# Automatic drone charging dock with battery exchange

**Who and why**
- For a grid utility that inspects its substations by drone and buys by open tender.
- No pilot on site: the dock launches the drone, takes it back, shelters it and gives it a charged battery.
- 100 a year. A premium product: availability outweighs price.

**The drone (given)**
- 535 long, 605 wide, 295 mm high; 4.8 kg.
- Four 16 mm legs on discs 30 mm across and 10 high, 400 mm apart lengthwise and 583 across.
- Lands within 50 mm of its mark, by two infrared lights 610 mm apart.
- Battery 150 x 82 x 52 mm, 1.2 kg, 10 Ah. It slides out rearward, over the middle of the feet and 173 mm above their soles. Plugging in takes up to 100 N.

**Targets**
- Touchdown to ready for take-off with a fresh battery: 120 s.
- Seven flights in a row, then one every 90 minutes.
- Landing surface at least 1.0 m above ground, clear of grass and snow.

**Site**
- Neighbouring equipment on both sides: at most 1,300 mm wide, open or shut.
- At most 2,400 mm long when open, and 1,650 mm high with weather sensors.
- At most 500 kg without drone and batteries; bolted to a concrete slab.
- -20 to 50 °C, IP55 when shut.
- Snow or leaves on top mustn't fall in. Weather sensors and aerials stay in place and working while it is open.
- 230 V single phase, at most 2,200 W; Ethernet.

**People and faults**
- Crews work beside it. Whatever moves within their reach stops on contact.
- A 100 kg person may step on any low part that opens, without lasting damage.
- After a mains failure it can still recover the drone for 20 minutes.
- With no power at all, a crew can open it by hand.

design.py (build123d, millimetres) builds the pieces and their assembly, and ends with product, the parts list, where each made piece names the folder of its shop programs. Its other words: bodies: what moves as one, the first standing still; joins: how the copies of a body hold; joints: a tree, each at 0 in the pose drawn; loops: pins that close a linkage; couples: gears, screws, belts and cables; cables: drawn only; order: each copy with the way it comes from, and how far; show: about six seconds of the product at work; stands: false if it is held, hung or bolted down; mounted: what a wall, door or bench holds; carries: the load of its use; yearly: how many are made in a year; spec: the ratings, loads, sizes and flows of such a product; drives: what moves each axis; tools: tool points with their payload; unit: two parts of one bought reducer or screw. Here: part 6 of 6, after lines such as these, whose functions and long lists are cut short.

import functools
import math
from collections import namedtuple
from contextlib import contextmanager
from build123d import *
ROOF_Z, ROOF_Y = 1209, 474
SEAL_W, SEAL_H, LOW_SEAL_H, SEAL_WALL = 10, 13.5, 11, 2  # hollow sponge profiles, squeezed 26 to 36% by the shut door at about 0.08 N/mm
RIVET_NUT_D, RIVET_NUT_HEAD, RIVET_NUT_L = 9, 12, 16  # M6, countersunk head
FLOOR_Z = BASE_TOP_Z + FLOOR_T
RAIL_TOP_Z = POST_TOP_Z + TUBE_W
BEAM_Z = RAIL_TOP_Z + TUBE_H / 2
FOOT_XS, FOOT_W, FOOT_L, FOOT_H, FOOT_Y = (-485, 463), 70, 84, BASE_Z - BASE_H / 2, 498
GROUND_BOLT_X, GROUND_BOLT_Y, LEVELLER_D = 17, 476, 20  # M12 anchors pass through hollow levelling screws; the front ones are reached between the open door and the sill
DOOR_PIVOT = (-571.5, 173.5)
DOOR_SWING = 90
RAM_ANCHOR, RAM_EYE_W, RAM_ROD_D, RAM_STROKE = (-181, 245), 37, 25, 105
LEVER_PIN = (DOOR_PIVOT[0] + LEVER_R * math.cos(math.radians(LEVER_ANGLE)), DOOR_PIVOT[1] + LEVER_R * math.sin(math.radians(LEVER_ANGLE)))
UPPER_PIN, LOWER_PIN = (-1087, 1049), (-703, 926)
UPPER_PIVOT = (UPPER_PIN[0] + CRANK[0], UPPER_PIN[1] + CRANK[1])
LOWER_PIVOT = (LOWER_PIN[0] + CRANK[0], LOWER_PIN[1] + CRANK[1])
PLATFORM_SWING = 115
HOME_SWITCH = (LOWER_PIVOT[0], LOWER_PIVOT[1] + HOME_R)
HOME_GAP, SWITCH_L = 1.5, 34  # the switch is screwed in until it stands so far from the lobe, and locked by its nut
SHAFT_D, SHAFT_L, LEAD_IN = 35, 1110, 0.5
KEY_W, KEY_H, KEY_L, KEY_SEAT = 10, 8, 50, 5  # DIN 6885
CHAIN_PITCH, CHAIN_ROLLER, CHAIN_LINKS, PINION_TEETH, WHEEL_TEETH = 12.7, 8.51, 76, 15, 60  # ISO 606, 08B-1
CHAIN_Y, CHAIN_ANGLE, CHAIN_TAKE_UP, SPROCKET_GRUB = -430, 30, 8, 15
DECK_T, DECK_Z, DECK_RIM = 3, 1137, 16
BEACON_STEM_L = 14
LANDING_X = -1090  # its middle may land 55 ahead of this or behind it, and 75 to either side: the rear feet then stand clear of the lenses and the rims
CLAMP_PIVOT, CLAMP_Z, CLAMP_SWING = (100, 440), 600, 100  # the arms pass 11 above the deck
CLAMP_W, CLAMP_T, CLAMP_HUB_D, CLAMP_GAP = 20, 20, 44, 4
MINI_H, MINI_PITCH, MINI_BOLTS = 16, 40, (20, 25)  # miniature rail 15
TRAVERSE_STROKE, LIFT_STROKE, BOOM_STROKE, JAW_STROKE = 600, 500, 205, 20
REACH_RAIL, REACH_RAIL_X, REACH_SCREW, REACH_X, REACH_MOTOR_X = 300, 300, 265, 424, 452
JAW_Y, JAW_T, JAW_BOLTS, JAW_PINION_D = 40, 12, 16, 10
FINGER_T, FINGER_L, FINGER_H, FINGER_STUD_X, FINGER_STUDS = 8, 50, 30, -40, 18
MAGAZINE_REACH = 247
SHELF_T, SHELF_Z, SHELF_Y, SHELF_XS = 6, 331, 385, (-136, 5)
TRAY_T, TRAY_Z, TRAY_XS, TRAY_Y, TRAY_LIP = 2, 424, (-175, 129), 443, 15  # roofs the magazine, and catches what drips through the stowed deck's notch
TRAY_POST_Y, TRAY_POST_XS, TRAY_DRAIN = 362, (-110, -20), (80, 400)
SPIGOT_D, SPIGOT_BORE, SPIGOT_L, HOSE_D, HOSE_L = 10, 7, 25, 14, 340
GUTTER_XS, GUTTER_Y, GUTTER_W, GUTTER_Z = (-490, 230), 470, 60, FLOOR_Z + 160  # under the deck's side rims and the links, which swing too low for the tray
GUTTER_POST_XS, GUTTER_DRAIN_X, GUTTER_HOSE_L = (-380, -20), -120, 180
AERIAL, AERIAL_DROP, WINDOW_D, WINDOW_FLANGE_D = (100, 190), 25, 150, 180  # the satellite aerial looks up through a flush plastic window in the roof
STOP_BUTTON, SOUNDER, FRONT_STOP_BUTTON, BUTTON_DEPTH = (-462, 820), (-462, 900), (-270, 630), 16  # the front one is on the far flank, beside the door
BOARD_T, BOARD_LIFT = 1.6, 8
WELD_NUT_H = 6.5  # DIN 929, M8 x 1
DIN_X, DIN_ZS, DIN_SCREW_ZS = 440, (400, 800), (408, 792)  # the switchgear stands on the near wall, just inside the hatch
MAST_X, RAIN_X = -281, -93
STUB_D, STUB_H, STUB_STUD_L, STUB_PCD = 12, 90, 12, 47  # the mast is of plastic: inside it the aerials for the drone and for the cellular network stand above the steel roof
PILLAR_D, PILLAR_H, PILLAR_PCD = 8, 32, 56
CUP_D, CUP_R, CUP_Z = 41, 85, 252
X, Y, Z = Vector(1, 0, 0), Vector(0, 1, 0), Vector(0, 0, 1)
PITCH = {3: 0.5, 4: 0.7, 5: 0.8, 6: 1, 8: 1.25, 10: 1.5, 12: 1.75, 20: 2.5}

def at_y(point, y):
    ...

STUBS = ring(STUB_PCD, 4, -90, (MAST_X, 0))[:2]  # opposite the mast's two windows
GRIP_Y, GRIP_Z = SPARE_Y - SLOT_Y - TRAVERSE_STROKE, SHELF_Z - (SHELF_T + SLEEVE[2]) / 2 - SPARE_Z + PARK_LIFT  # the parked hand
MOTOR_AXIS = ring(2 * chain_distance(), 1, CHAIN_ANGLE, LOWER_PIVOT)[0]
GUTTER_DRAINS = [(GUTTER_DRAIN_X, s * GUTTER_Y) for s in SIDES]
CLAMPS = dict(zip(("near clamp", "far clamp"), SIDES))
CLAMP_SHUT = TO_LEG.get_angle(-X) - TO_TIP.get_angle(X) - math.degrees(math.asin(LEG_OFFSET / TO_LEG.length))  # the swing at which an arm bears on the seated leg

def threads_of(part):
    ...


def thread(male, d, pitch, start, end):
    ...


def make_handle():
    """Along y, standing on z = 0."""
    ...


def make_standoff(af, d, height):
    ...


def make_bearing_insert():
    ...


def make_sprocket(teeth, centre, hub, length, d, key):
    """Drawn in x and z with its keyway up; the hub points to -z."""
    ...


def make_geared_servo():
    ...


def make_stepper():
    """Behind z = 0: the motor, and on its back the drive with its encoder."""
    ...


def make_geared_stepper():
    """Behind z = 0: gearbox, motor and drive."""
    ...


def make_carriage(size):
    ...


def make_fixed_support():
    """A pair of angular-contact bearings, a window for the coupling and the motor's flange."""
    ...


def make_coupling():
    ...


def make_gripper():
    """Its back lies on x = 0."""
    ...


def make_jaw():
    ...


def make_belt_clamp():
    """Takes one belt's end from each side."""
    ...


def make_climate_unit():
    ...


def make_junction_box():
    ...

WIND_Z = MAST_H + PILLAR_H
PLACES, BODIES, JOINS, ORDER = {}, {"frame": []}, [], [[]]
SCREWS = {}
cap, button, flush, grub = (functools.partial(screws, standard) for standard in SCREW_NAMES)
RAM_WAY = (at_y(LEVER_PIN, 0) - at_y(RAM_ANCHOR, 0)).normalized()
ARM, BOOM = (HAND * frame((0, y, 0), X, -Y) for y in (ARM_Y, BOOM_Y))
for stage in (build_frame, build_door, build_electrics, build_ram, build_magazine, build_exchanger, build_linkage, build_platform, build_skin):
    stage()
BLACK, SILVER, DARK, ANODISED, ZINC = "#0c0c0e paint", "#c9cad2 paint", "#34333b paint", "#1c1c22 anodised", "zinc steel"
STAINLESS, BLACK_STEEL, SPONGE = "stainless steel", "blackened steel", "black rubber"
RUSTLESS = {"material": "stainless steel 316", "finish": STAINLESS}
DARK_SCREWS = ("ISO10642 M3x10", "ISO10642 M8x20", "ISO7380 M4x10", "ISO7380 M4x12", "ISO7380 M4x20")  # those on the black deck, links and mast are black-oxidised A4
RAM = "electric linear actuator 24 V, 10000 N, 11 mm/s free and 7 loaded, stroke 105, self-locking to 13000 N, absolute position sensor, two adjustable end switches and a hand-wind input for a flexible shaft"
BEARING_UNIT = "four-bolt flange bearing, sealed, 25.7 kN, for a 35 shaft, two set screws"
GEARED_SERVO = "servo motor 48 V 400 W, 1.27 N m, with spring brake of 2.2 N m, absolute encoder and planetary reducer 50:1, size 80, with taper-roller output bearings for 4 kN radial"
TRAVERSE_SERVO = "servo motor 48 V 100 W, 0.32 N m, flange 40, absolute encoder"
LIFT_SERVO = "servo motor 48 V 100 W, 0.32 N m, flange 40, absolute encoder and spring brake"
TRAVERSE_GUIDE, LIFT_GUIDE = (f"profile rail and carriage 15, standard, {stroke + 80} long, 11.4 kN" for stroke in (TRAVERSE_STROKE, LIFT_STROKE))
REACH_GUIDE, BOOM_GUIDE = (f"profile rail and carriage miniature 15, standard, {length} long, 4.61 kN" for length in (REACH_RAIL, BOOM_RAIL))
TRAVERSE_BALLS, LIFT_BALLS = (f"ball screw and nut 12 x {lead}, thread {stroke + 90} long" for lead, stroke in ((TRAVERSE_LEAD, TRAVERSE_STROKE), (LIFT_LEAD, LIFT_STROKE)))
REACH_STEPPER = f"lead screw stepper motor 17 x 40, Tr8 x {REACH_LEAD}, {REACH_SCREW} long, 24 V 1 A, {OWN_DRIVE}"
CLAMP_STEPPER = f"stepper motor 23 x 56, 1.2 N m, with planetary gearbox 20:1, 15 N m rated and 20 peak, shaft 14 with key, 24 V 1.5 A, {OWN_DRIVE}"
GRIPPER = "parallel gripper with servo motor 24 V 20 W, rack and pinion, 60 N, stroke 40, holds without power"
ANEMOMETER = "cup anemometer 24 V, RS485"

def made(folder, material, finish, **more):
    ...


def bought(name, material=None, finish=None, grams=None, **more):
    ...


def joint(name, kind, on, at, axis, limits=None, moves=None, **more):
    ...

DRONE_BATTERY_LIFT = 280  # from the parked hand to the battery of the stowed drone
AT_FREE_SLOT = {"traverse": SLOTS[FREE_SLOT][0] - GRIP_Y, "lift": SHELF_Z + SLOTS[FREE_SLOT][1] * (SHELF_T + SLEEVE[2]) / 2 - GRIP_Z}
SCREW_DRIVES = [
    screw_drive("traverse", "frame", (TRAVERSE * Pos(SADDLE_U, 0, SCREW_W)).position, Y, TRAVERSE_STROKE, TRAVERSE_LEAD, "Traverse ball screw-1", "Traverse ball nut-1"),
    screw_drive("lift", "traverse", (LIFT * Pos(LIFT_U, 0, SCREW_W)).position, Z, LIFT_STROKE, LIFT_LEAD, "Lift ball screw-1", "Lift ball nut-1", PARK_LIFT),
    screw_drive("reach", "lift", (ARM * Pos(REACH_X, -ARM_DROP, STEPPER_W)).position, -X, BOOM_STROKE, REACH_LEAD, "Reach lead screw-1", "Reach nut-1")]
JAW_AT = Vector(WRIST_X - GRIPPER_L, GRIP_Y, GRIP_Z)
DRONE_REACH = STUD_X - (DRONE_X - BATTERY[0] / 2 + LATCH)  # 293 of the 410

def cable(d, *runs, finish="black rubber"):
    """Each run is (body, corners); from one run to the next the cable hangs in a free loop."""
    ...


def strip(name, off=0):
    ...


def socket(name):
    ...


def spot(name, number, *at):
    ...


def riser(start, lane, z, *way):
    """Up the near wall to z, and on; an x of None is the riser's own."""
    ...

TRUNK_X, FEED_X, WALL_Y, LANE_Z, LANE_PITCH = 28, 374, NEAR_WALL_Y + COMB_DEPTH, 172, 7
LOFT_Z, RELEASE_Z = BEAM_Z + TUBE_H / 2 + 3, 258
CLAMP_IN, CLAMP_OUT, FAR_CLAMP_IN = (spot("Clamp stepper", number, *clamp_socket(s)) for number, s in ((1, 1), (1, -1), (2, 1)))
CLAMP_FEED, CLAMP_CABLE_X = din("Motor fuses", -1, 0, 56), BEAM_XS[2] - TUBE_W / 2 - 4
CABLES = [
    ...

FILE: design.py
    cable(5, ("frame", CLAMP_OUT, *[(CLAMP_CABLE_X, end[1], z) for end, z in ((CLAMP_OUT, CLAMP_OUT[2]), (CLAMP_OUT, BEAM_Z), (FAR_CLAMP_IN, BEAM_Z), (FAR_CLAMP_IN, FAR_CLAMP_IN[2]))], FAR_CLAMP_IN)),
    # Sensors, sounder and aerials
    cable(4, riser(socket("sounder"), 3, SOUNDER[1], (DIN_X, WALL_Y, SOUNDER[1]), (DIN_X + 30, *SOUNDER), spot("Sounder", 1, 0, 0, -30))),
    cable(4, riser(socket("home"), 10, HOME_SWITCH[1], (None, -550, HOME_SWITCH[1]), tuple(at_y(HOME_SWITCH, -550)), spot("Home switch", 1, 0, 0, SWITCH_L))),
    cable(5, riser(strip("Mission computer", 10), 6, LOFT_Z, (None, 0, LOFT_Z), (60, 0, LOFT_Z), (60, 0, RAIL_TOP_Z - 14), (24, 0, RAIL_TOP_Z - 14))),
    cable(5, riser(socket("rain"), 7, LOFT_Z, (None, -50, LOFT_Z), (RAIN_X, -50, LOFT_Z), (RAIN_X, 0, LOFT_Z), (RAIN_X, 0, ROOF_Z - 14))),
    cable(6, riser(socket("wind"), 9, LOFT_Z, (None, -70, LOFT_Z), (MAST_X + 56, -70, LOFT_Z), (MAST_X, 0, LOFT_Z), (MAST_X, 0, ROOF_Z + WIND_Z - 22))),
    cable(4, riser(strip("Radio", 26), 5, LOFT_Z, (None, AERIAL[1], LOFT_Z), (*AERIAL, LOFT_Z), spot("Aerial", 1, 0, 0, -14))),
    *[cable(4, riser(strip("Radio", off), lane, LOFT_Z, (None, y, LOFT_Z), (x, y, LOFT_Z), (*stub, LOFT_Z), (*stub, ROOF_Z - STUB_STUD_L)))
      for stub, off, lane, x, y in zip(STUBS, (10, 18), (11, 8), (MAST_X, MAST_X + 66), (-80, -60))],
]

product = {
    "name": "Automatic drone charging dock",
    "yearly": 100,
    "pieces": {
        "Roof": made("roof", "steel DC01", SILVER),
        "Front visor": made("front_visor", "steel DC01", SILVER),
        "Rear visor": made("rear_visor", "steel DC01", SILVER),
        "Near shoulder": made("near_shoulder", "steel DC01", SILVER),
        "Near flank": made("near_flank", "steel DC01", DARK),
        "Near jamb": made("near_jamb", "steel DC01", DARK),
        "Near plinth corner": made("near_plinth_corner", "steel DC01", DARK),
        "Far shoulder": made("far_shoulder", "steel DC01", SILVER),
        "Far flank": made("far_flank", "steel DC01", DARK),
        "Far jamb": made("far_jamb", "steel DC01", DARK),
        "Far plinth corner": made("far_plinth_corner", "steel DC01", DARK),
        "Plinth": made("plinth", "steel DC01", DARK),
        "Lintel": made("lintel", "steel DC01", BLACK),
        "Rear panel": made("rear_panel", "steel DC01", BLACK),
        "Hatch": made("hatch", "steel DC01", BLACK),
        "Drip lip": made("drip_lip", "steel DC01", BLACK),
        "Aerial window": made("aerial_window", "ASA", SILVER),
        "Aerial bracket": made("aerial_bracket", "steel DC01", SILVER),
        "Liner": made("liner", "steel DC01", BLACK),
        "Shell bracket": made("shell_bracket", "steel DC01", DARK),
        "Roof bracket": made("roof_bracket", "steel DC01", SILVER),
        "Hatch gasket": made("hatch_gasket", "foam", SPONGE),
        "Hatch foam": made("hatch_foam", "foam", SPONGE),
        "Roof foam": made("roof_foam", "foam", SPONGE),
        "Front wall foam": made("front_wall_foam", "foam", SPONGE),
        "Rear wall foam": made("rear_wall_foam", "foam", SPONGE),
        "Upper wing seal": bought("sealing safety edge, hollow profile 10 x 13.5, 305 long, wired through, switches beyond 6 mm of squeeze", "foam", SPONGE, 23, tube=SEAL_W),
        "Lower wing seal": bought("sealing safety edge, hollow profile 10 x 11, 780 long with one mitred corner, 8.2 kohm, switches beyond 5 mm of squeeze", "foam", SPONGE, 51, tube=SEAL_W),
        "Lintel seal": bought("sealing safety edge, hollow profile 10 x 13.5, 1126 long, wired through, with two corner links and an 8.2 kohm end plug for the loop, switches beyond 6 mm of squeeze", "foam", SPONGE, 83, tube=SEAL_W),
        "Sill seal": bought("sealing safety edge, hollow profile 10 x 13.5, 515 long, 8.2 kohm, switches beyond 6 mm of squeeze", "foam", SPONGE, 38, tube=SEAL_W),
        "Heel seal": made("heel_seal", "foam", SPONGE),
        "Near skirt ledge": made("near_skirt_ledge", "steel DC01", BLACK),
        "Far skirt ledge": made("far_skirt_ledge", "steel DC01", BLACK),
        "Skirt seal": made("skirt_seal", "foam", SPONGE),
        "Ram seal": made("ram_seal", "foam", SPONGE),
        "Climate gasket": made("climate_gasket", "foam", SPONGE),
        "Mast": made("mast", "acetal (POM)", "black plastic"),
        "Base rail": made("base_rail", "mild steel S235", BLACK),
        "Base beam": made("base_beam", "mild steel S235", BLACK),
        "Spine": made("spine", "mild steel S235", BLACK),
        "Post": made("post", "mild steel S235", BLACK),
        "Rear post": made("rear_post", "mild steel S235", BLACK),
        "Top rail": made("top_rail", "mild steel S235", BLACK),
        "Top beam": made("top_beam", "mild steel S235", BLACK),
        "Foot": made("foot", "mild steel S235", BLACK),
        "Lifting pad": made("lifting_pad", "mild steel S235", BLACK),
        "Floor": made("floor", "mild steel S235", BLACK),
        "Sill": made("sill", "mild steel S235", BLACK),
        "Ram lug": made("ram_lug", "mild steel S235", BLACK),
        "Motor plate": made("motor_plate", "mild steel S235", BLACK),
        "Anchor plate": made("anchor_plate", "mild steel S235", BLACK),
        "Hinge post": made("hinge_post", "structural steel S355", BLACK),
        "Front chain guard": made("front_chain_guard", "steel DC01", BLACK),
        "Rear chain guard": made("rear_chain_guard", "steel DC01", BLACK),
        "Door skin": made("door_skin", "aluminium 5052-H32", SILVER),
        "Door rib": made("door_rib", "aluminium 5052-H32", SILVER),
        "Door lug": made("door_lug", "aluminium 5052-H32", SILVER),
        "Door cheek": made("door_cheek", "aluminium 5052-H32", SILVER),
        "Door gusset": made("door_gusset", "aluminium 5052-H32", SILVER),
        "Near wing": made("near_wing", "aluminium 5052-H32", SILVER),
        "Far wing": made("far_wing", "aluminium 5052-H32", SILVER),
        "Door spar": made("door_spar", "aluminium 6063-T6", SILVER),
        "Hinge pin": made("hinge_pin", "stainless steel 420", STAINLESS),
        "Ram pin": made("ram_pin", "stainless steel 420", STAINLESS),
        "Near lower link": made("near_lower_link", "aluminium 6061-T6", ANODISED),
        "Far lower link": made("far_lower_link", "aluminium 6061-T6", ANODISED),
        "Upper bar": made("upper_bar", "aluminium 6061-T6", ANODISED),
        "Side plate": made("side_plate", "aluminium 6061-T6", ANODISED),
        "Deck rib": made("deck_rib", "aluminium 6061-T6", ANODISED),
        "Short rib": made("short_rib", "aluminium 6061-T6", ANODISED),
        "Deck tie": made("deck_tie", "aluminium 6061-T6", ANODISED),
        "Deck rim": made("deck_rim", "aluminium 6061-T6", "#34333b anodised"),
        "Notch collar": made("notch_collar", "aluminium 5052-H32", DARK),
        "Clamp arm": made("clamp_arm", "aluminium 6061-T6", ANODISED),
        "Near clamp stand": made("near_clamp_stand", "mild steel S235", BLACK),
        "Traverse bed": made("traverse_bed", "aluminium 6061-T6", ANODISED),
        "Column": made("column", "aluminium 6061-T6", ANODISED),
        "Saddle": made("saddle", "aluminium 6061-T6", ANODISED),
        "Arm": made("arm", "aluminium 6061-T6", ANODISED),
        "Finger": made("finger", "aluminium 6061-T6", ANODISED),
        "Deck": made("deck", "aluminium 5052-H32", DARK),
        "Link pin": made("link_pin", "stainless steel 304", BLACK_STEEL),
        "Stepper bracket": made("stepper_bracket", "mild steel S235", BLACK),
        "Wrist": made("wrist", "mild steel S235", BLACK),
        "Tie rod": made("tie_rod", "stainless steel 304", STAINLESS),
        "Cross shaft": made("cross_shaft", "steel C45", BLACK_STEEL),
        "Link hub": made("link_hub", "steel C45", BLACK_STEEL),
        "Thrust spacer": made("thrust_spacer", "acetal (POM)", "black plastic"),
        "Far clamp stand": made("far_clamp_stand", "mild steel S235", BLACK),
        "Wall upright": made("wall_upright", "mild steel S235", BLACK),
        "Column foot": made("column_foot", "mild steel S235", BLACK),
        "Traverse chain angle": made("traverse_chain_angle", "mild steel S235", BLACK),
        "Lift chain angle": made("lift_chain_angle", "mild steel S235", BLACK),
        "Shelf": made("shelf", "mild steel S235", BLACK),
        "Drip tray": made("drip_tray", "aluminium 5052-H32", BLACK),
        "Drain spigot": made("drain_spigot", "aluminium 6063-T6", BLACK),
        "Bay cover": made("bay_cover", "steel DC01", BLACK),
        "Battery strap": made("battery_strap", "steel DC01", BLACK),
        "Electrical plate": made("electrical_plate", "galvanised steel DX51D", ZINC),
        "Sleeve": made("sleeve", "aluminium 6063-T6", ANODISED),
        "Controller board": made("controller_board", "FR4", "green plastic"),
        "Charge board": made("charge_board", "FR4", "green plastic"),
        "Heel ledge": made("heel_ledge", "steel DC01", DARK),
        "Wall plug": made("wall_plug", "foam", SPONGE),
        "Hinge hood": made("hinge_hood", "aluminium 5052-H32", SILVER),
        "Spring seat": made("spring_seat", "mild steel S235", BLACK),
        "Ram fork": made("ram_fork", "steel C45", ZINC),
        "Wall brace": made("wall_brace", "mild steel S235", BLACK),
        "Boom": made("boom", "aluminium 6061-T6", ANODISED),
        "Nut angle": made("nut_angle", "mild steel S235", BLACK),
        "Gutter": made("gutter", "aluminium 5052-H32", BLACK),
        "Supply plate": made("supply_plate", "galvanised steel DX51D", ZINC),
        "Hinge bush": bought("flanged composite bush 12 x 14 x 12, flange 20", "mild steel strip with sintered bronze and PTFE lining", "tin-plated steel", 4.9),
        "Link bush": bought("flanged composite bush 15 x 17 x 9, flange 23", "mild steel strip with sintered bronze and PTFE lining", "tin-plated steel", 4.8),
        "E-clip": {"bought": "DIN6799 9", **RUSTLESS},
        "Washer M6": {"bought": "ISO7089 M6", **RUSTLESS},
        "Washer M10": bought("thick washer DIN 7349, 10.5 x 25 x 4", "steel", "zinc steel", 12.7),
        "Hexagon bolt": {"bought": "ISO4017 M6x20", **RUSTLESS},
        "Toothed washer M5": bought("toothed lock washer DIN 6798 A, M5", "stainless steel", STAINLESS, 0.3),
        "Toothed washer M6": bought("toothed lock washer DIN 6798 A, M6", "stainless steel", STAINLESS, 0.3),
        "Rivet nut": bought("blind rivet nut M6, countersunk head, knurled, sheet 1.5 to 4.5", "stainless steel", STAINLESS, 4, threads=thread(False, 6, 1, -RIVET_NUT_L, -RIVET_NUT_L / 2)),
        "Drain plug": bought("flush rubber drain plug with funnel and duckbill valve, for a 30 hole", "rubber EPDM", "black rubber", 9),
        "Grommet": bought("sealing rubber grommet for a 3 mm cable, a 6 hole and 2 mm sheet", "rubber EPDM", "black rubber", 0.3),
        "Drain hose": bought("drain hose 14 x 9.4, 340 long", "rubber EPDM", "black rubber", 35),
        "Gutter hose": bought("drain hose 14 x 9.4, 180 long", "rubber EPDM", "black rubber", 19),
        "Levelling screw": bought("hollow levelling screw M20, bore 13, 17 across flats", "stainless steel", STAINLESS, 65, threads=thread(True, LEVELLER_D, PITCH[LEVELLER_D], 0, FOOT_H + 5)),
        "Clinch nut": {"bought": "CLINCH M5", **RUSTLESS},
        "Hatch stud": {"bought": "STUD M5x20", **RUSTLESS},
        "Nut M5": {"bought": "ISO4032 M5", **RUSTLESS},
        "Dowel": {"bought": "ISO2338 6x20", **RUSTLESS},
        "Hatch handle": bought("bow handle 10 x 120, 36 high, tapped M5", "stainless steel", STAINLESS, 100, threads=threads_of(make_handle())),
        "Safety edge": bought("miniature safety edge 10 x 11 on a self-adhesive carrier, 899 long, IP67, 8.2 kohm, switches at 25 N", "rubber EPDM", "black rubber", 109),
        "Plinth edge": bought("push-on safety edge 8 x 17 with a steel-cored clip channel for 2 mm sheet, 1155 long with two mitred corners, IP67, 8.2 kohm, switches at 25 N", "rubber EPDM", "dark grey rubber", 150),
        "Chain end": bought("end bracket with strain relief, for energy chain 24 x 14", "nylon", "black plastic", 6),
        "Finger stud": bought("conical locating pin 10 to 5 x 5, M4 x 7 stud, hexagon socket", "stainless steel", STAINLESS, 2.4, threads=thread(True, 4, 0.7, 0, 1 - FINGER_T)),
        "Tray post": bought("hexagon standoff M5 x 90, male and female", "stainless steel", BLACK_STEEL, 39, threads=threads_of(make_standoff(8, 5, TRAY_Z - SHELF_Z - SHELF_T / 2)) + thread(True, 5, 0.8, 0, -10)),
        "Gutter post": bought("hexagon standoff M5 x 160, male and female", "stainless steel", BLACK_STEEL, 70, threads=threads_of(make_standoff(8, 5, GUTTER_Z - FLOOR_Z)) + thread(True, 5, 0.8, 0, -10)),
        "Gasket spacer": bought("spacer ring 9 x 5.3 x 4", "stainless steel", "stainless steel", 1.3),
        "Cable comb": bought("self-adhesive cable comb, ten ways for 4 to 8 mm", "nylon", "black plastic", 14),
        "Key": bought("parallel key DIN 6885 A 10 x 8 x 50", "steel C45", "steel", 30),
        "Door ram": bought(RAM, "aluminium", "black paint", 4200),
        "Door ram rod": bought(RAM, "stainless steel", "stainless steel", 700),
        "Disc spring": bought("disc spring DIN 2093 A, 35.5 x 18.3 x 2, 5190 N", "spring steel", BLACK_STEEL, 11.4),
        "Guide sleeve": bought("spacer sleeve 18 x 10.5 x 50", "steel", "zinc steel", 66),
        "Release socket": bought("flexible drive shaft 4 in a 7 casing, 1300 long, with a bulkhead socket for a 22 mm hole, 6 mm hexagon and locking cap, IP65", "stainless steel", STAINLESS, 130, threads=thread(True, 22, 1, -14, 0)),
        "Bearing housing": bought(BEARING_UNIT, "cast iron", "black paint", 1020),
        "Bearing insert": bought(BEARING_UNIT, "bearing steel", "steel", 480, threads=threads_of(make_bearing_insert())),
        "Chain": bought("roller chain 08B-1, simplex, 76 pitches", "steel", "blackened steel", 675),
        "Chain wheel": bought("sprocket 08B-1, 60 teeth, bore 35, keyway 10", "steel C45", "blackened steel", 3400, threads=threads_of(make_sprocket(WHEEL_TEETH, LOWER_PIVOT, 70, KEY_L, SHAFT_D, KEY_W))),
        "Chain pinion": bought("pinion for 08B-1 chain, 15 teeth, finish-bored 20 with keyway and one set screw", "steel C45", "blackened steel", 341, threads=threads_of(make_sprocket(PINION_TEETH, MOTOR_AXIS, 45, 28, 20, 6))),
        "Platform servo": bought(GEARED_SERVO, "aluminium", "black paint", 4300, threads=threads_of(make_geared_servo())),
        "Platform servo shaft": bought(GEARED_SERVO, "steel", "steel", 250),
        "Traverse rail": bought(TRAVERSE_GUIDE, "bearing steel", "ground steel", 986),
        "Traverse carriage": bought(TRAVERSE_GUIDE, "bearing steel", "ground steel", 180, threads=threads_of(make_carriage("15"))),
        "Traverse ball screw": bought(TRAVERSE_BALLS, "steel", "ground steel", 600, threads=thread(True, 10, 1, -32, -22)),
        "Traverse ball nut": bought(TRAVERSE_BALLS, "steel", "ground steel", 140),
        "Traverse servo": bought(TRAVERSE_SERVO, "aluminium", "black paint", 520),
        "Traverse servo shaft": bought(TRAVERSE_SERVO, "steel", "steel", 60),
        "Lift rail": bought(LIFT_GUIDE, "bearing steel", "ground steel", 841),
        "Lift carriage": bought(LIFT_GUIDE, "bearing steel", "ground steel", 180, threads=threads_of(make_carriage("15"))),
        "Lift ball screw": bought(LIFT_BALLS, "steel", "ground steel", 520, threads=thread(True, 10, 1, -32, -22)),
        "Lift ball nut": bought(LIFT_BALLS, "steel", "ground steel", 140),
        "Lift servo": bought(LIFT_SERVO, "aluminium", "black paint", 720),
        "Lift servo shaft": bought(LIFT_SERVO, "steel", "steel", 60),
        "Fixed support": bought("ball screw support unit 10 with motor bracket 40, two sealed angular-contact bearings 7000", "aluminium", "black paint", 330, threads=threads_of(make_fixed_support())),
        "End support": bought("ball screw support unit, floating, sealed bearing 608", "steel", "blackened steel", 210),
        "Screw lock nut": bought("bearing lock nut M10 x 1", "steel", "blackened steel", 5, threads=thread(False, 10, 1, 0, 6)),
        "Coupling": bought("jaw coupling 25 x 30, bores 8 and 8, clamping hubs", "aluminium", "aluminium", 32, threads=threads_of(make_coupling())),
        "Clamp stepper": bought(CLAMP_STEPPER, "laminated steel", "black paint", 1850, threads=threads_of(make_geared_stepper())),
        "Clamp stepper shaft": bought(CLAMP_STEPPER, "steel", "ground steel", 150),
        "Reach rail": bought(REACH_GUIDE, "stainless steel", "ground steel", 318),
        "Reach carriage": bought(REACH_GUIDE, "stainless steel", "ground steel", 59, threads=threads_of(make_carriage("mini"))),
        "Boom rail": bought(BOOM_GUIDE, "stainless steel", "ground steel", 265),
        "Boom carriage": bought(BOOM_GUIDE, "stainless steel", "ground steel", 59, threads=threads_of(make_carriage("mini"))),
        "Idler": bought("flanged idler pulley for a 9 mm HTD 3M belt, 18 teeth, on two ball bearings and an M5 stud", "aluminium", "aluminium", 12, threads=thread(True, 5, 0.8, 0, -8)),
        "Belt clamp": bought("clamp and tensioner for two ends of a 9 mm HTD 3M belt, tapped M3", "aluminium", "aluminium", 11, threads=threads_of(make_belt_clamp())),
        "Reach stepper": bought(REACH_STEPPER, "laminated steel", "black paint", 390, threads=threads_of(make_stepper())),
        "Reach lead screw": bought(REACH_STEPPER, "stainless steel 304", "rolled steel", 117),
        "Reach nut": bought(REACH_STEPPER, "brass", "brass", 14),
        "Reach stop": bought("spacer sleeve 10 x 5.3 x 8", "steel", "zinc steel", 4),
        "Plate spacer": bought("spacer sleeve 10 x 5.3 x 8", "steel", "zinc steel", 4),
        "Board standoff": bought("hexagon standoff M3 x 8, male and female", "brass", "brass", 2, threads=threads_of(make_standoff(5.5, 3, BOARD_LIFT)) + thread(True, 3, 0.5, 0, -6)),
        "Pillar": bought("hexagon standoff M4 x 32, male and female", "stainless steel", "blackened steel", 11, threads=threads_of(make_standoff(PILLAR_D - 1, 4, PILLAR_H)) + thread(True, 4, 0.7, 0, -8)),
        "Earth lug": bought("earth ring terminal M4 with toothed eye", "copper", "tin-plated steel", 3),
        "Cable clip": bought("nylon cable clip for 7 mm, M4", "nylon", "black plastic", 0.6),
        "Deck clip": bought("nylon cable clip for 7 mm, M3", "nylon", "black plastic", 0.6),
        "Junction box": bought("sealed distributor for 24 V 4 A: one M12 inlet and two M8 outlets, keyed, for angled plugs", "plastic", "black plastic", 70, threads=threads_of(make_junction_box())),
        "Beacon": bought("low-profile infrared LED marker light 24 V 1 W, dark domed lens 60 x 8, M12 stem with gasket, M8 socket, IP67", "polycarbonate", "#34333b plastic", 25,
                         threads=thread(True, 12, 1, -BEACON_STEM_L, 0)),
        "Gripper": bought(GRIPPER, "aluminium", "black paint", 720, threads=threads_of(make_gripper())),
        "Jaw pinion": bought(GRIPPER, "steel", "steel", 4),
        "Jaw": bought(GRIPPER, "steel", "steel", 70, threads=threads_of(make_jaw())),
        "Flight battery": bought("flight battery 22.2 V 10 Ah with its own protection circuit, SMBus gauge, thermistor and side latches", "plastic", "dark grey plastic", 1200, prop=True),
        "Battery contact": bought("floating keyed blade connector for flight battery, 2 power and 4 data contacts, 30 A", "plastic", "black plastic", 30),
        "Hanging battery contact": bought("floating keyed blade connector for flight battery, reverse mounting, 2 power and 4 data contacts, 30 A", "plastic", "black plastic", 30),
        "Backup battery": bought("pack of two sealed lead batteries with fuse, 24 V 18 Ah", "plastic", "black plastic", 10900),
        "Mounting rail": bought("mounting rail EN 60715, 35 x 7.5, 400 long", "steel", "zinc steel", 130),
        "Terminal block": bought("terminal block set for L, N and PE, 2.5 mm2, 24 A", "plastic", "light grey plastic", 90),
        "Breaker": bought("circuit breaker C10 with 30 mA earth-leakage trip, 230 V", "plastic", "light grey plastic", 210),
        "Surge arrester": bought("surge arrester type 2, 275 V 20 kA", "plastic", "light grey plastic", 220),
        "Fuse block": bought("five fused terminals with their returns, 24 V: 25, 3, 3, 2 and 1 A", "plastic", "light grey plastic", 180),
        "Motor fuses": bought("four fused terminals with their returns, 24 V: 20, 15, 4 and 3 A, and terminals for RS485 and safe torque off", "plastic", "light grey plastic", 180),
        "Safety relay": bought("configurable safety relay 24 V: two-channel inputs for stop buttons and a guard switch, eight separate 8.2 kohm inputs for the safety edges", "plastic", "light grey plastic", 280),
        "Contactor": bought("contactor, 24 V coil, 4 poles, 32 A DC", "plastic", "light grey plastic", 480),
        "Control supply": bought("enclosed power supply with backup charger, 230 V to 24 V 21 A 600 W", "aluminium", "aluminium", 1020),
        "Motor supply": bought("enclosed converter 24 V to 48 V, 10.5 A 500 W, fused, with overvoltage clamp", "aluminium", "aluminium", 1150),
        "Platform drive": bought("servo drive 48 V, 12 A rated, 36 A peak, brake output, RS485, safe torque off", "aluminium", "aluminium", 750),
        "Traverse drive": bought("servo drive 48 V, 4 A rated, 12 A peak, RS485, safe torque off", "aluminium", "aluminium", 380),
        "Lift drive": bought("servo drive 48 V, 4 A rated, 12 A peak, brake output, RS485, safe torque off", "aluminium", "aluminium", 380),
        "Ram drive": bought("DC motor drive 24 V 15 A, RS485, position input, current limit by position, safe torque off", "aluminium", "aluminium", 220),
        "Radio": bought("ground radio 2.4 and 5.8 GHz with RTK receiver and cellular router, 24 V 12 W", "aluminium", "aluminium", 340),
        "Charger": bought("lithium charger 230 V to 25.2 V, constant current 10 A then constant voltage, 250 W, output always on", "aluminium", "aluminium", 1300),
        "Mission computer": bought("fanless computer 24 V 35 W, with RS485 and three Ethernet ports, one with PoE", "aluminium", "aluminium", 1100),
        "Climate unit": bought("cabinet air conditioner 230 V 700 W: 400 W cooling, PTC heater with thermostat and thermal fuse, two blowers, condensate evaporator", "steel", "black paint", 19000,
                              threads=threads_of(make_climate_unit())),
        "Camera": bought("dome network camera with temperature, humidity and smoke probe, PoE, 4 W", "plastic", "black plastic", 160),
        "Home switch": bought("inductive proximity switch M8 x 1, 24 V, 3 mm on any metal, threaded all along", "stainless steel", "stainless steel", 14, threads=thread(True, 8, 1, 0, SWITCH_L)),
        "Hatch switch": bought("inductive safety switch M8 x 1, 24 V, two outputs, 4 mm on steel", "stainless steel", "stainless steel", 18, threads=thread(True, 8, 1, -9.5, 0)),
        "Sounder": bought("panel sounder 22 mm, 24 V 20 mA, 100 dB, IP65", "plastic", "black plastic", 25, threads=thread(True, 22, 1, -14, 0)),
        "Gland": bought("cable gland M20 x 1.5, IP68", "plastic", "black plastic", 12, threads=thread(True, 20, 1.5, -10, 0)),
        "Stop button": bought("low-profile emergency stop button 22 mm, 40 mm head, twist release, two NC contacts, short body, IP65", "plastic", "red plastic", 55, threads=thread(True, 22, 1, -14, 0)),
        "Main switch": bought("lockable rotary main switch, four poles, 230 V AC and 24 V DC 32 A, for a 22 mm hole, IP65", "plastic", "red plastic", 150, threads=thread(True, 22, 1, 0, 10)),
        "Weld nut M4": bought("round-base weld nut M4, flange 16", "mild steel", "steel", 2, threads=thread(False, 4, 0.7, 0, 4)),
        "Weld nut M5": bought("round-base weld nut M5, flange 20", "mild steel", "steel", 3.3, threads=thread(False, 5, 0.8, 0, 5)),
        "Weld nut M8": bought("hexagon weld nut DIN 929, M8 x 1", "mild steel", "steel", 5, threads=thread(False, 8, 1, 0, WELD_NUT_H)),
        "Aerial": bought("puck aerial for satellite positioning, M12 stud", "plastic", "black plastic", 70, threads=thread(True, 12, 1, -14, 0)),
        "Stub aerial": bought("wide-band stub aerial 0.7 to 6 GHz, 12 x 90, M8 x 1 stud with gasket, IP67", "plastic", "black plastic", 22, threads=thread(True, 8, 1, -STUB_STUD_L, 0)),
        "Lock nut M8": {"bought": "ISO4035 M8x1", **RUSTLESS},
        "Lock nut M12": bought("panel lock nut M12 x 1", "brass", "nickel", 6, threads=thread(False, 12, 1, 0, 5)),
        "Lock nut M20": bought("panel lock nut M20 x 1.5", "brass", "nickel", 10, threads=thread(False, 20, 1.5, 0, 5)),
        "Lock nut M22": bought("panel lock nut M22 x 1", "brass", "nickel", 11, threads=thread(False, 22, 1, 0, 5)),
        "Rain sensor": bought("optical rain sensor 24 V, RS485, M20 stem with gasket", "polycarbonate", "white plastic", 230, threads=thread(True, 20, 1.5, -14, 0)),
        "Wind sensor": bought(ANEMOMETER, "aluminium", "black paint", 260),
        "Wind cups": bought(ANEMOMETER, "aluminium", "black paint", 70),
        **{name: {"bought": standard, **RUSTLESS, "finish": "blackened stainless steel" if standard in DARK_SCREWS else STAINLESS} for name, standard in SCREWS.items()},
    },
    "bodies": BODIES,
    "joins": JOINS,
    "joints": [
        joint("door", "hinge", "frame", at_y(DOOR_PIVOT, 0), Y, [0, DOOR_SWING], after={"platform": PLATFORM_SWING}),
        joint("ram", "hinge", "frame", at_y(RAM_ANCHOR, 0), Y),
        joint("ram rod", "slide", "ram", at_y(RAM_ANCHOR, 0), RAM_WAY, [0, RAM_STROKE]),
        joint("platform", "hinge", "frame", at_y(LOWER_PIVOT, 0), -Y, [0, PLATFORM_SWING], "cranks"),
        joint("pinion", "hinge", "frame", at_y(MOTOR_AXIS, CHAIN_Y), -Y),
        joint("deck", "hinge", "cranks", at_y(LOWER_PIN, 0), Y),
        joint("bars", "hinge", "frame", at_y(UPPER_PIVOT, 0), -Y),
        *[j for pair, _ in SCREW_DRIVES for j in pair],
        *[joint(name, "hinge", "frame", (CLAMP_PIVOT[0], s * CLAMP_PIVOT[1], CLAMP_Z + CLAMP_T / 2), Z * s, [0, CLAMP_SWING]) for name, s in CLAMPS.items()],
        joint("wrist", "slide", "reach", (BOOM * Pos(REACH_X, 0, MINI_H / 2)).position, -X, [0, BOOM_STROKE]),
        joint("grip", "slide", "wrist", JAW_AT, Y, [0, JAW_STROKE], "jaw"),
        joint("jaw pinion", "hinge", "wrist", JAW_AT, X),
        joint("other jaw", "slide", "wrist", JAW_AT, -Y, [0, JAW_STROKE]),
        joint("cups", "hinge", "frame", (MAST_X, 0, ROOF_Z + CUP_Z), Z, holds_by="load"),
    ],
    "loops": [{"between": ["ram rod", "door"], "at": at_y(LEVER_PIN, 0), "axis": Y}, {"between": ["bars", "deck"], "at": at_y(UPPER_PIN, 0), "axis": Y}],
    "couples": [{"follows": "pinion", "drive": "platform", "between": ["Chain pinion-1", "Chain wheel-1"], "belt": "Chain-1"},
                {"follows": "jaw pinion", "drive": "grip", "ratio": math.degrees(2 / JAW_PINION_D), "between": ["Jaw pinion-1", "Jaw-1"], "unit": True},
                {"follows": "other jaw", "drive": "jaw pinion", "ratio": math.radians(JAW_PINION_D / 2), "between": ["Jaw-2", "Jaw pinion-1"], "unit": True},
                {"follows": "wrist", "drive": "reach", "ratio": 1, "cable": True},
                *[couple for _, couple in SCREW_DRIVES]],

    "drives": [
        # The ram's arm grows from 25.8 with the door open to 75, so the drive limits its current by position over the whole stroke: the door's weight and 135 N m,
        # which is 150 N at its edge, and it backs off when blocked. Where that torque would crush, every closing gap has a safety edge: the plinth's rim,
        # the sill, both jambs, both wings' seats and the lintel. Over the last 20 degrees the door slows to 2 a second. Only in the last degree, where the seals already close the gaps, does the limit rise to 255 N m; squeezing them takes about 175.
        # The sounder warns for 3 s before door or platform starts. Without power the door is wound open from the release socket; the tray, the gutters and the bay cover
        # then come out forward, under the stowed deck, and bare the drives, the boards and the supplies.
        # Neither the ram nor the gripper has a brake: their gearing locks itself
        {"joint": "door", "by": ["Door ram-1", "Door ram rod-1"], "rated": 255, "peak": 255, "speed": 9, "brake": True},
        {"joint": "platform", "by": ["Platform servo-1", "Platform servo shaft-1"], "rated": 228, "peak": 400, "speed": 12, "brake": True},  # 1.27 N m x 50 x 4 x 0.9; the drive caps the peak
        # Sliding the drone takes each arm 7 N m at the most, and the drive limits its current to 9. A battery is pushed in with 100 N: 7.6 N m on each arm.
        # Pulled out, it draws the feet into the rims, while the gripper's studs keep it level. The lift rises past the stowed deck only in the middle, where the notch's mouth lets the hand through.
        *[{"joint": name, "by": [f"Clamp stepper-{k + 1}", f"Clamp stepper shaft-{k + 1}"], "rated": 15, "peak": 20, "speed": 30} for k, name in enumerate(CLAMPS)],
        {"joint": "traverse", "by": ["Traverse servo-1", "Traverse servo shaft-1"], "rated": 180, "peak": 540, "speed": 200},
        {"joint": "lift", "by": ["Lift servo-1", "Lift servo shaft-1"], "rated": 360, "peak": 1080, "speed": 100, "brake": True},
        {"joint": "reach", "by": ["Reach stepper-1", "Reach lead screw-1"], "rated": 200, "peak": 240, "speed": 40},  # at the boom; the gripper has half the force and twice the speed
        {"joint": "grip", "by": ["Gripper-1", "Jaw-1"], "rated": 60, "peak": 60, "speed": 20, "brake": True},
    ],
    "tools": [{"on": "Deck-1", "at": [LANDING_X, 0, DECK_Z], "payload_kg": 4.8},
              {"on": "Gripper-1", "at": JAW_AT - X * (JAW_T + FINGER_L), "payload_kg": 1.2}],
    "carries": [{"on": ["Deck-1"], "newtons": 48}],
    "cables": CABLES,
    "order": ORDER[0],
    "stands": False,
    "mounted": [f"Levelling screw-{k + 1}" for k in range(len(PLACES["Levelling screw"]))],  # each is drawn down by an M12 ground anchor
    "show": [
        {"move": {"platform": PLATFORM_SWING}, "seconds": 1.1},
        {"move": {**dict.fromkeys(CLAMPS, CLAMP_SHUT), "traverse": -GRIP_Y}, "seconds": 0.5},
        {"move": {"lift": DRONE_BATTERY_LIFT}, "seconds": 0.4},
        {"move": {"reach": DRONE_REACH / 2}, "seconds": 0.3},
        {"move": {"grip": JAW_STROKE}, "seconds": 0.2},
        {"move": {"reach": 0}, "seconds": 0.3},
        {"move": AT_FREE_SLOT, "seconds": 0.4},
        {"move": {"reach": MAGAZINE_REACH / 2}, "seconds": 0.3},
        {"move": {"grip": 0}, "seconds": 0.2},
        {"move": {"reach": 0, "door": DOOR_SWING, "cups": 360}, "seconds": 1},
        {"move": {"door": 0, "traverse": 0, "lift": 0, **dict.fromkeys(CLAMPS, 0)}, "seconds": 1},
        {"move": {"platform": 0}, "seconds": 1.1},
    ],
    "spec": {"size": [None, 1143, None], "grams": 411000, "volts": 230, "watts": 2200, "ip": 55,
             "flows": [{"of": "water", "in": [*drain, z - 2], "out": [*drain, z - length], "bore": SPIGOT_BORE - 1}
                       for drain, z, length in ((TRAY_DRAIN, TRAY_Z, HOSE_L), *[(p, GUTTER_Z, GUTTER_HOSE_L) for p in GUTTER_DRAINS])]},
}
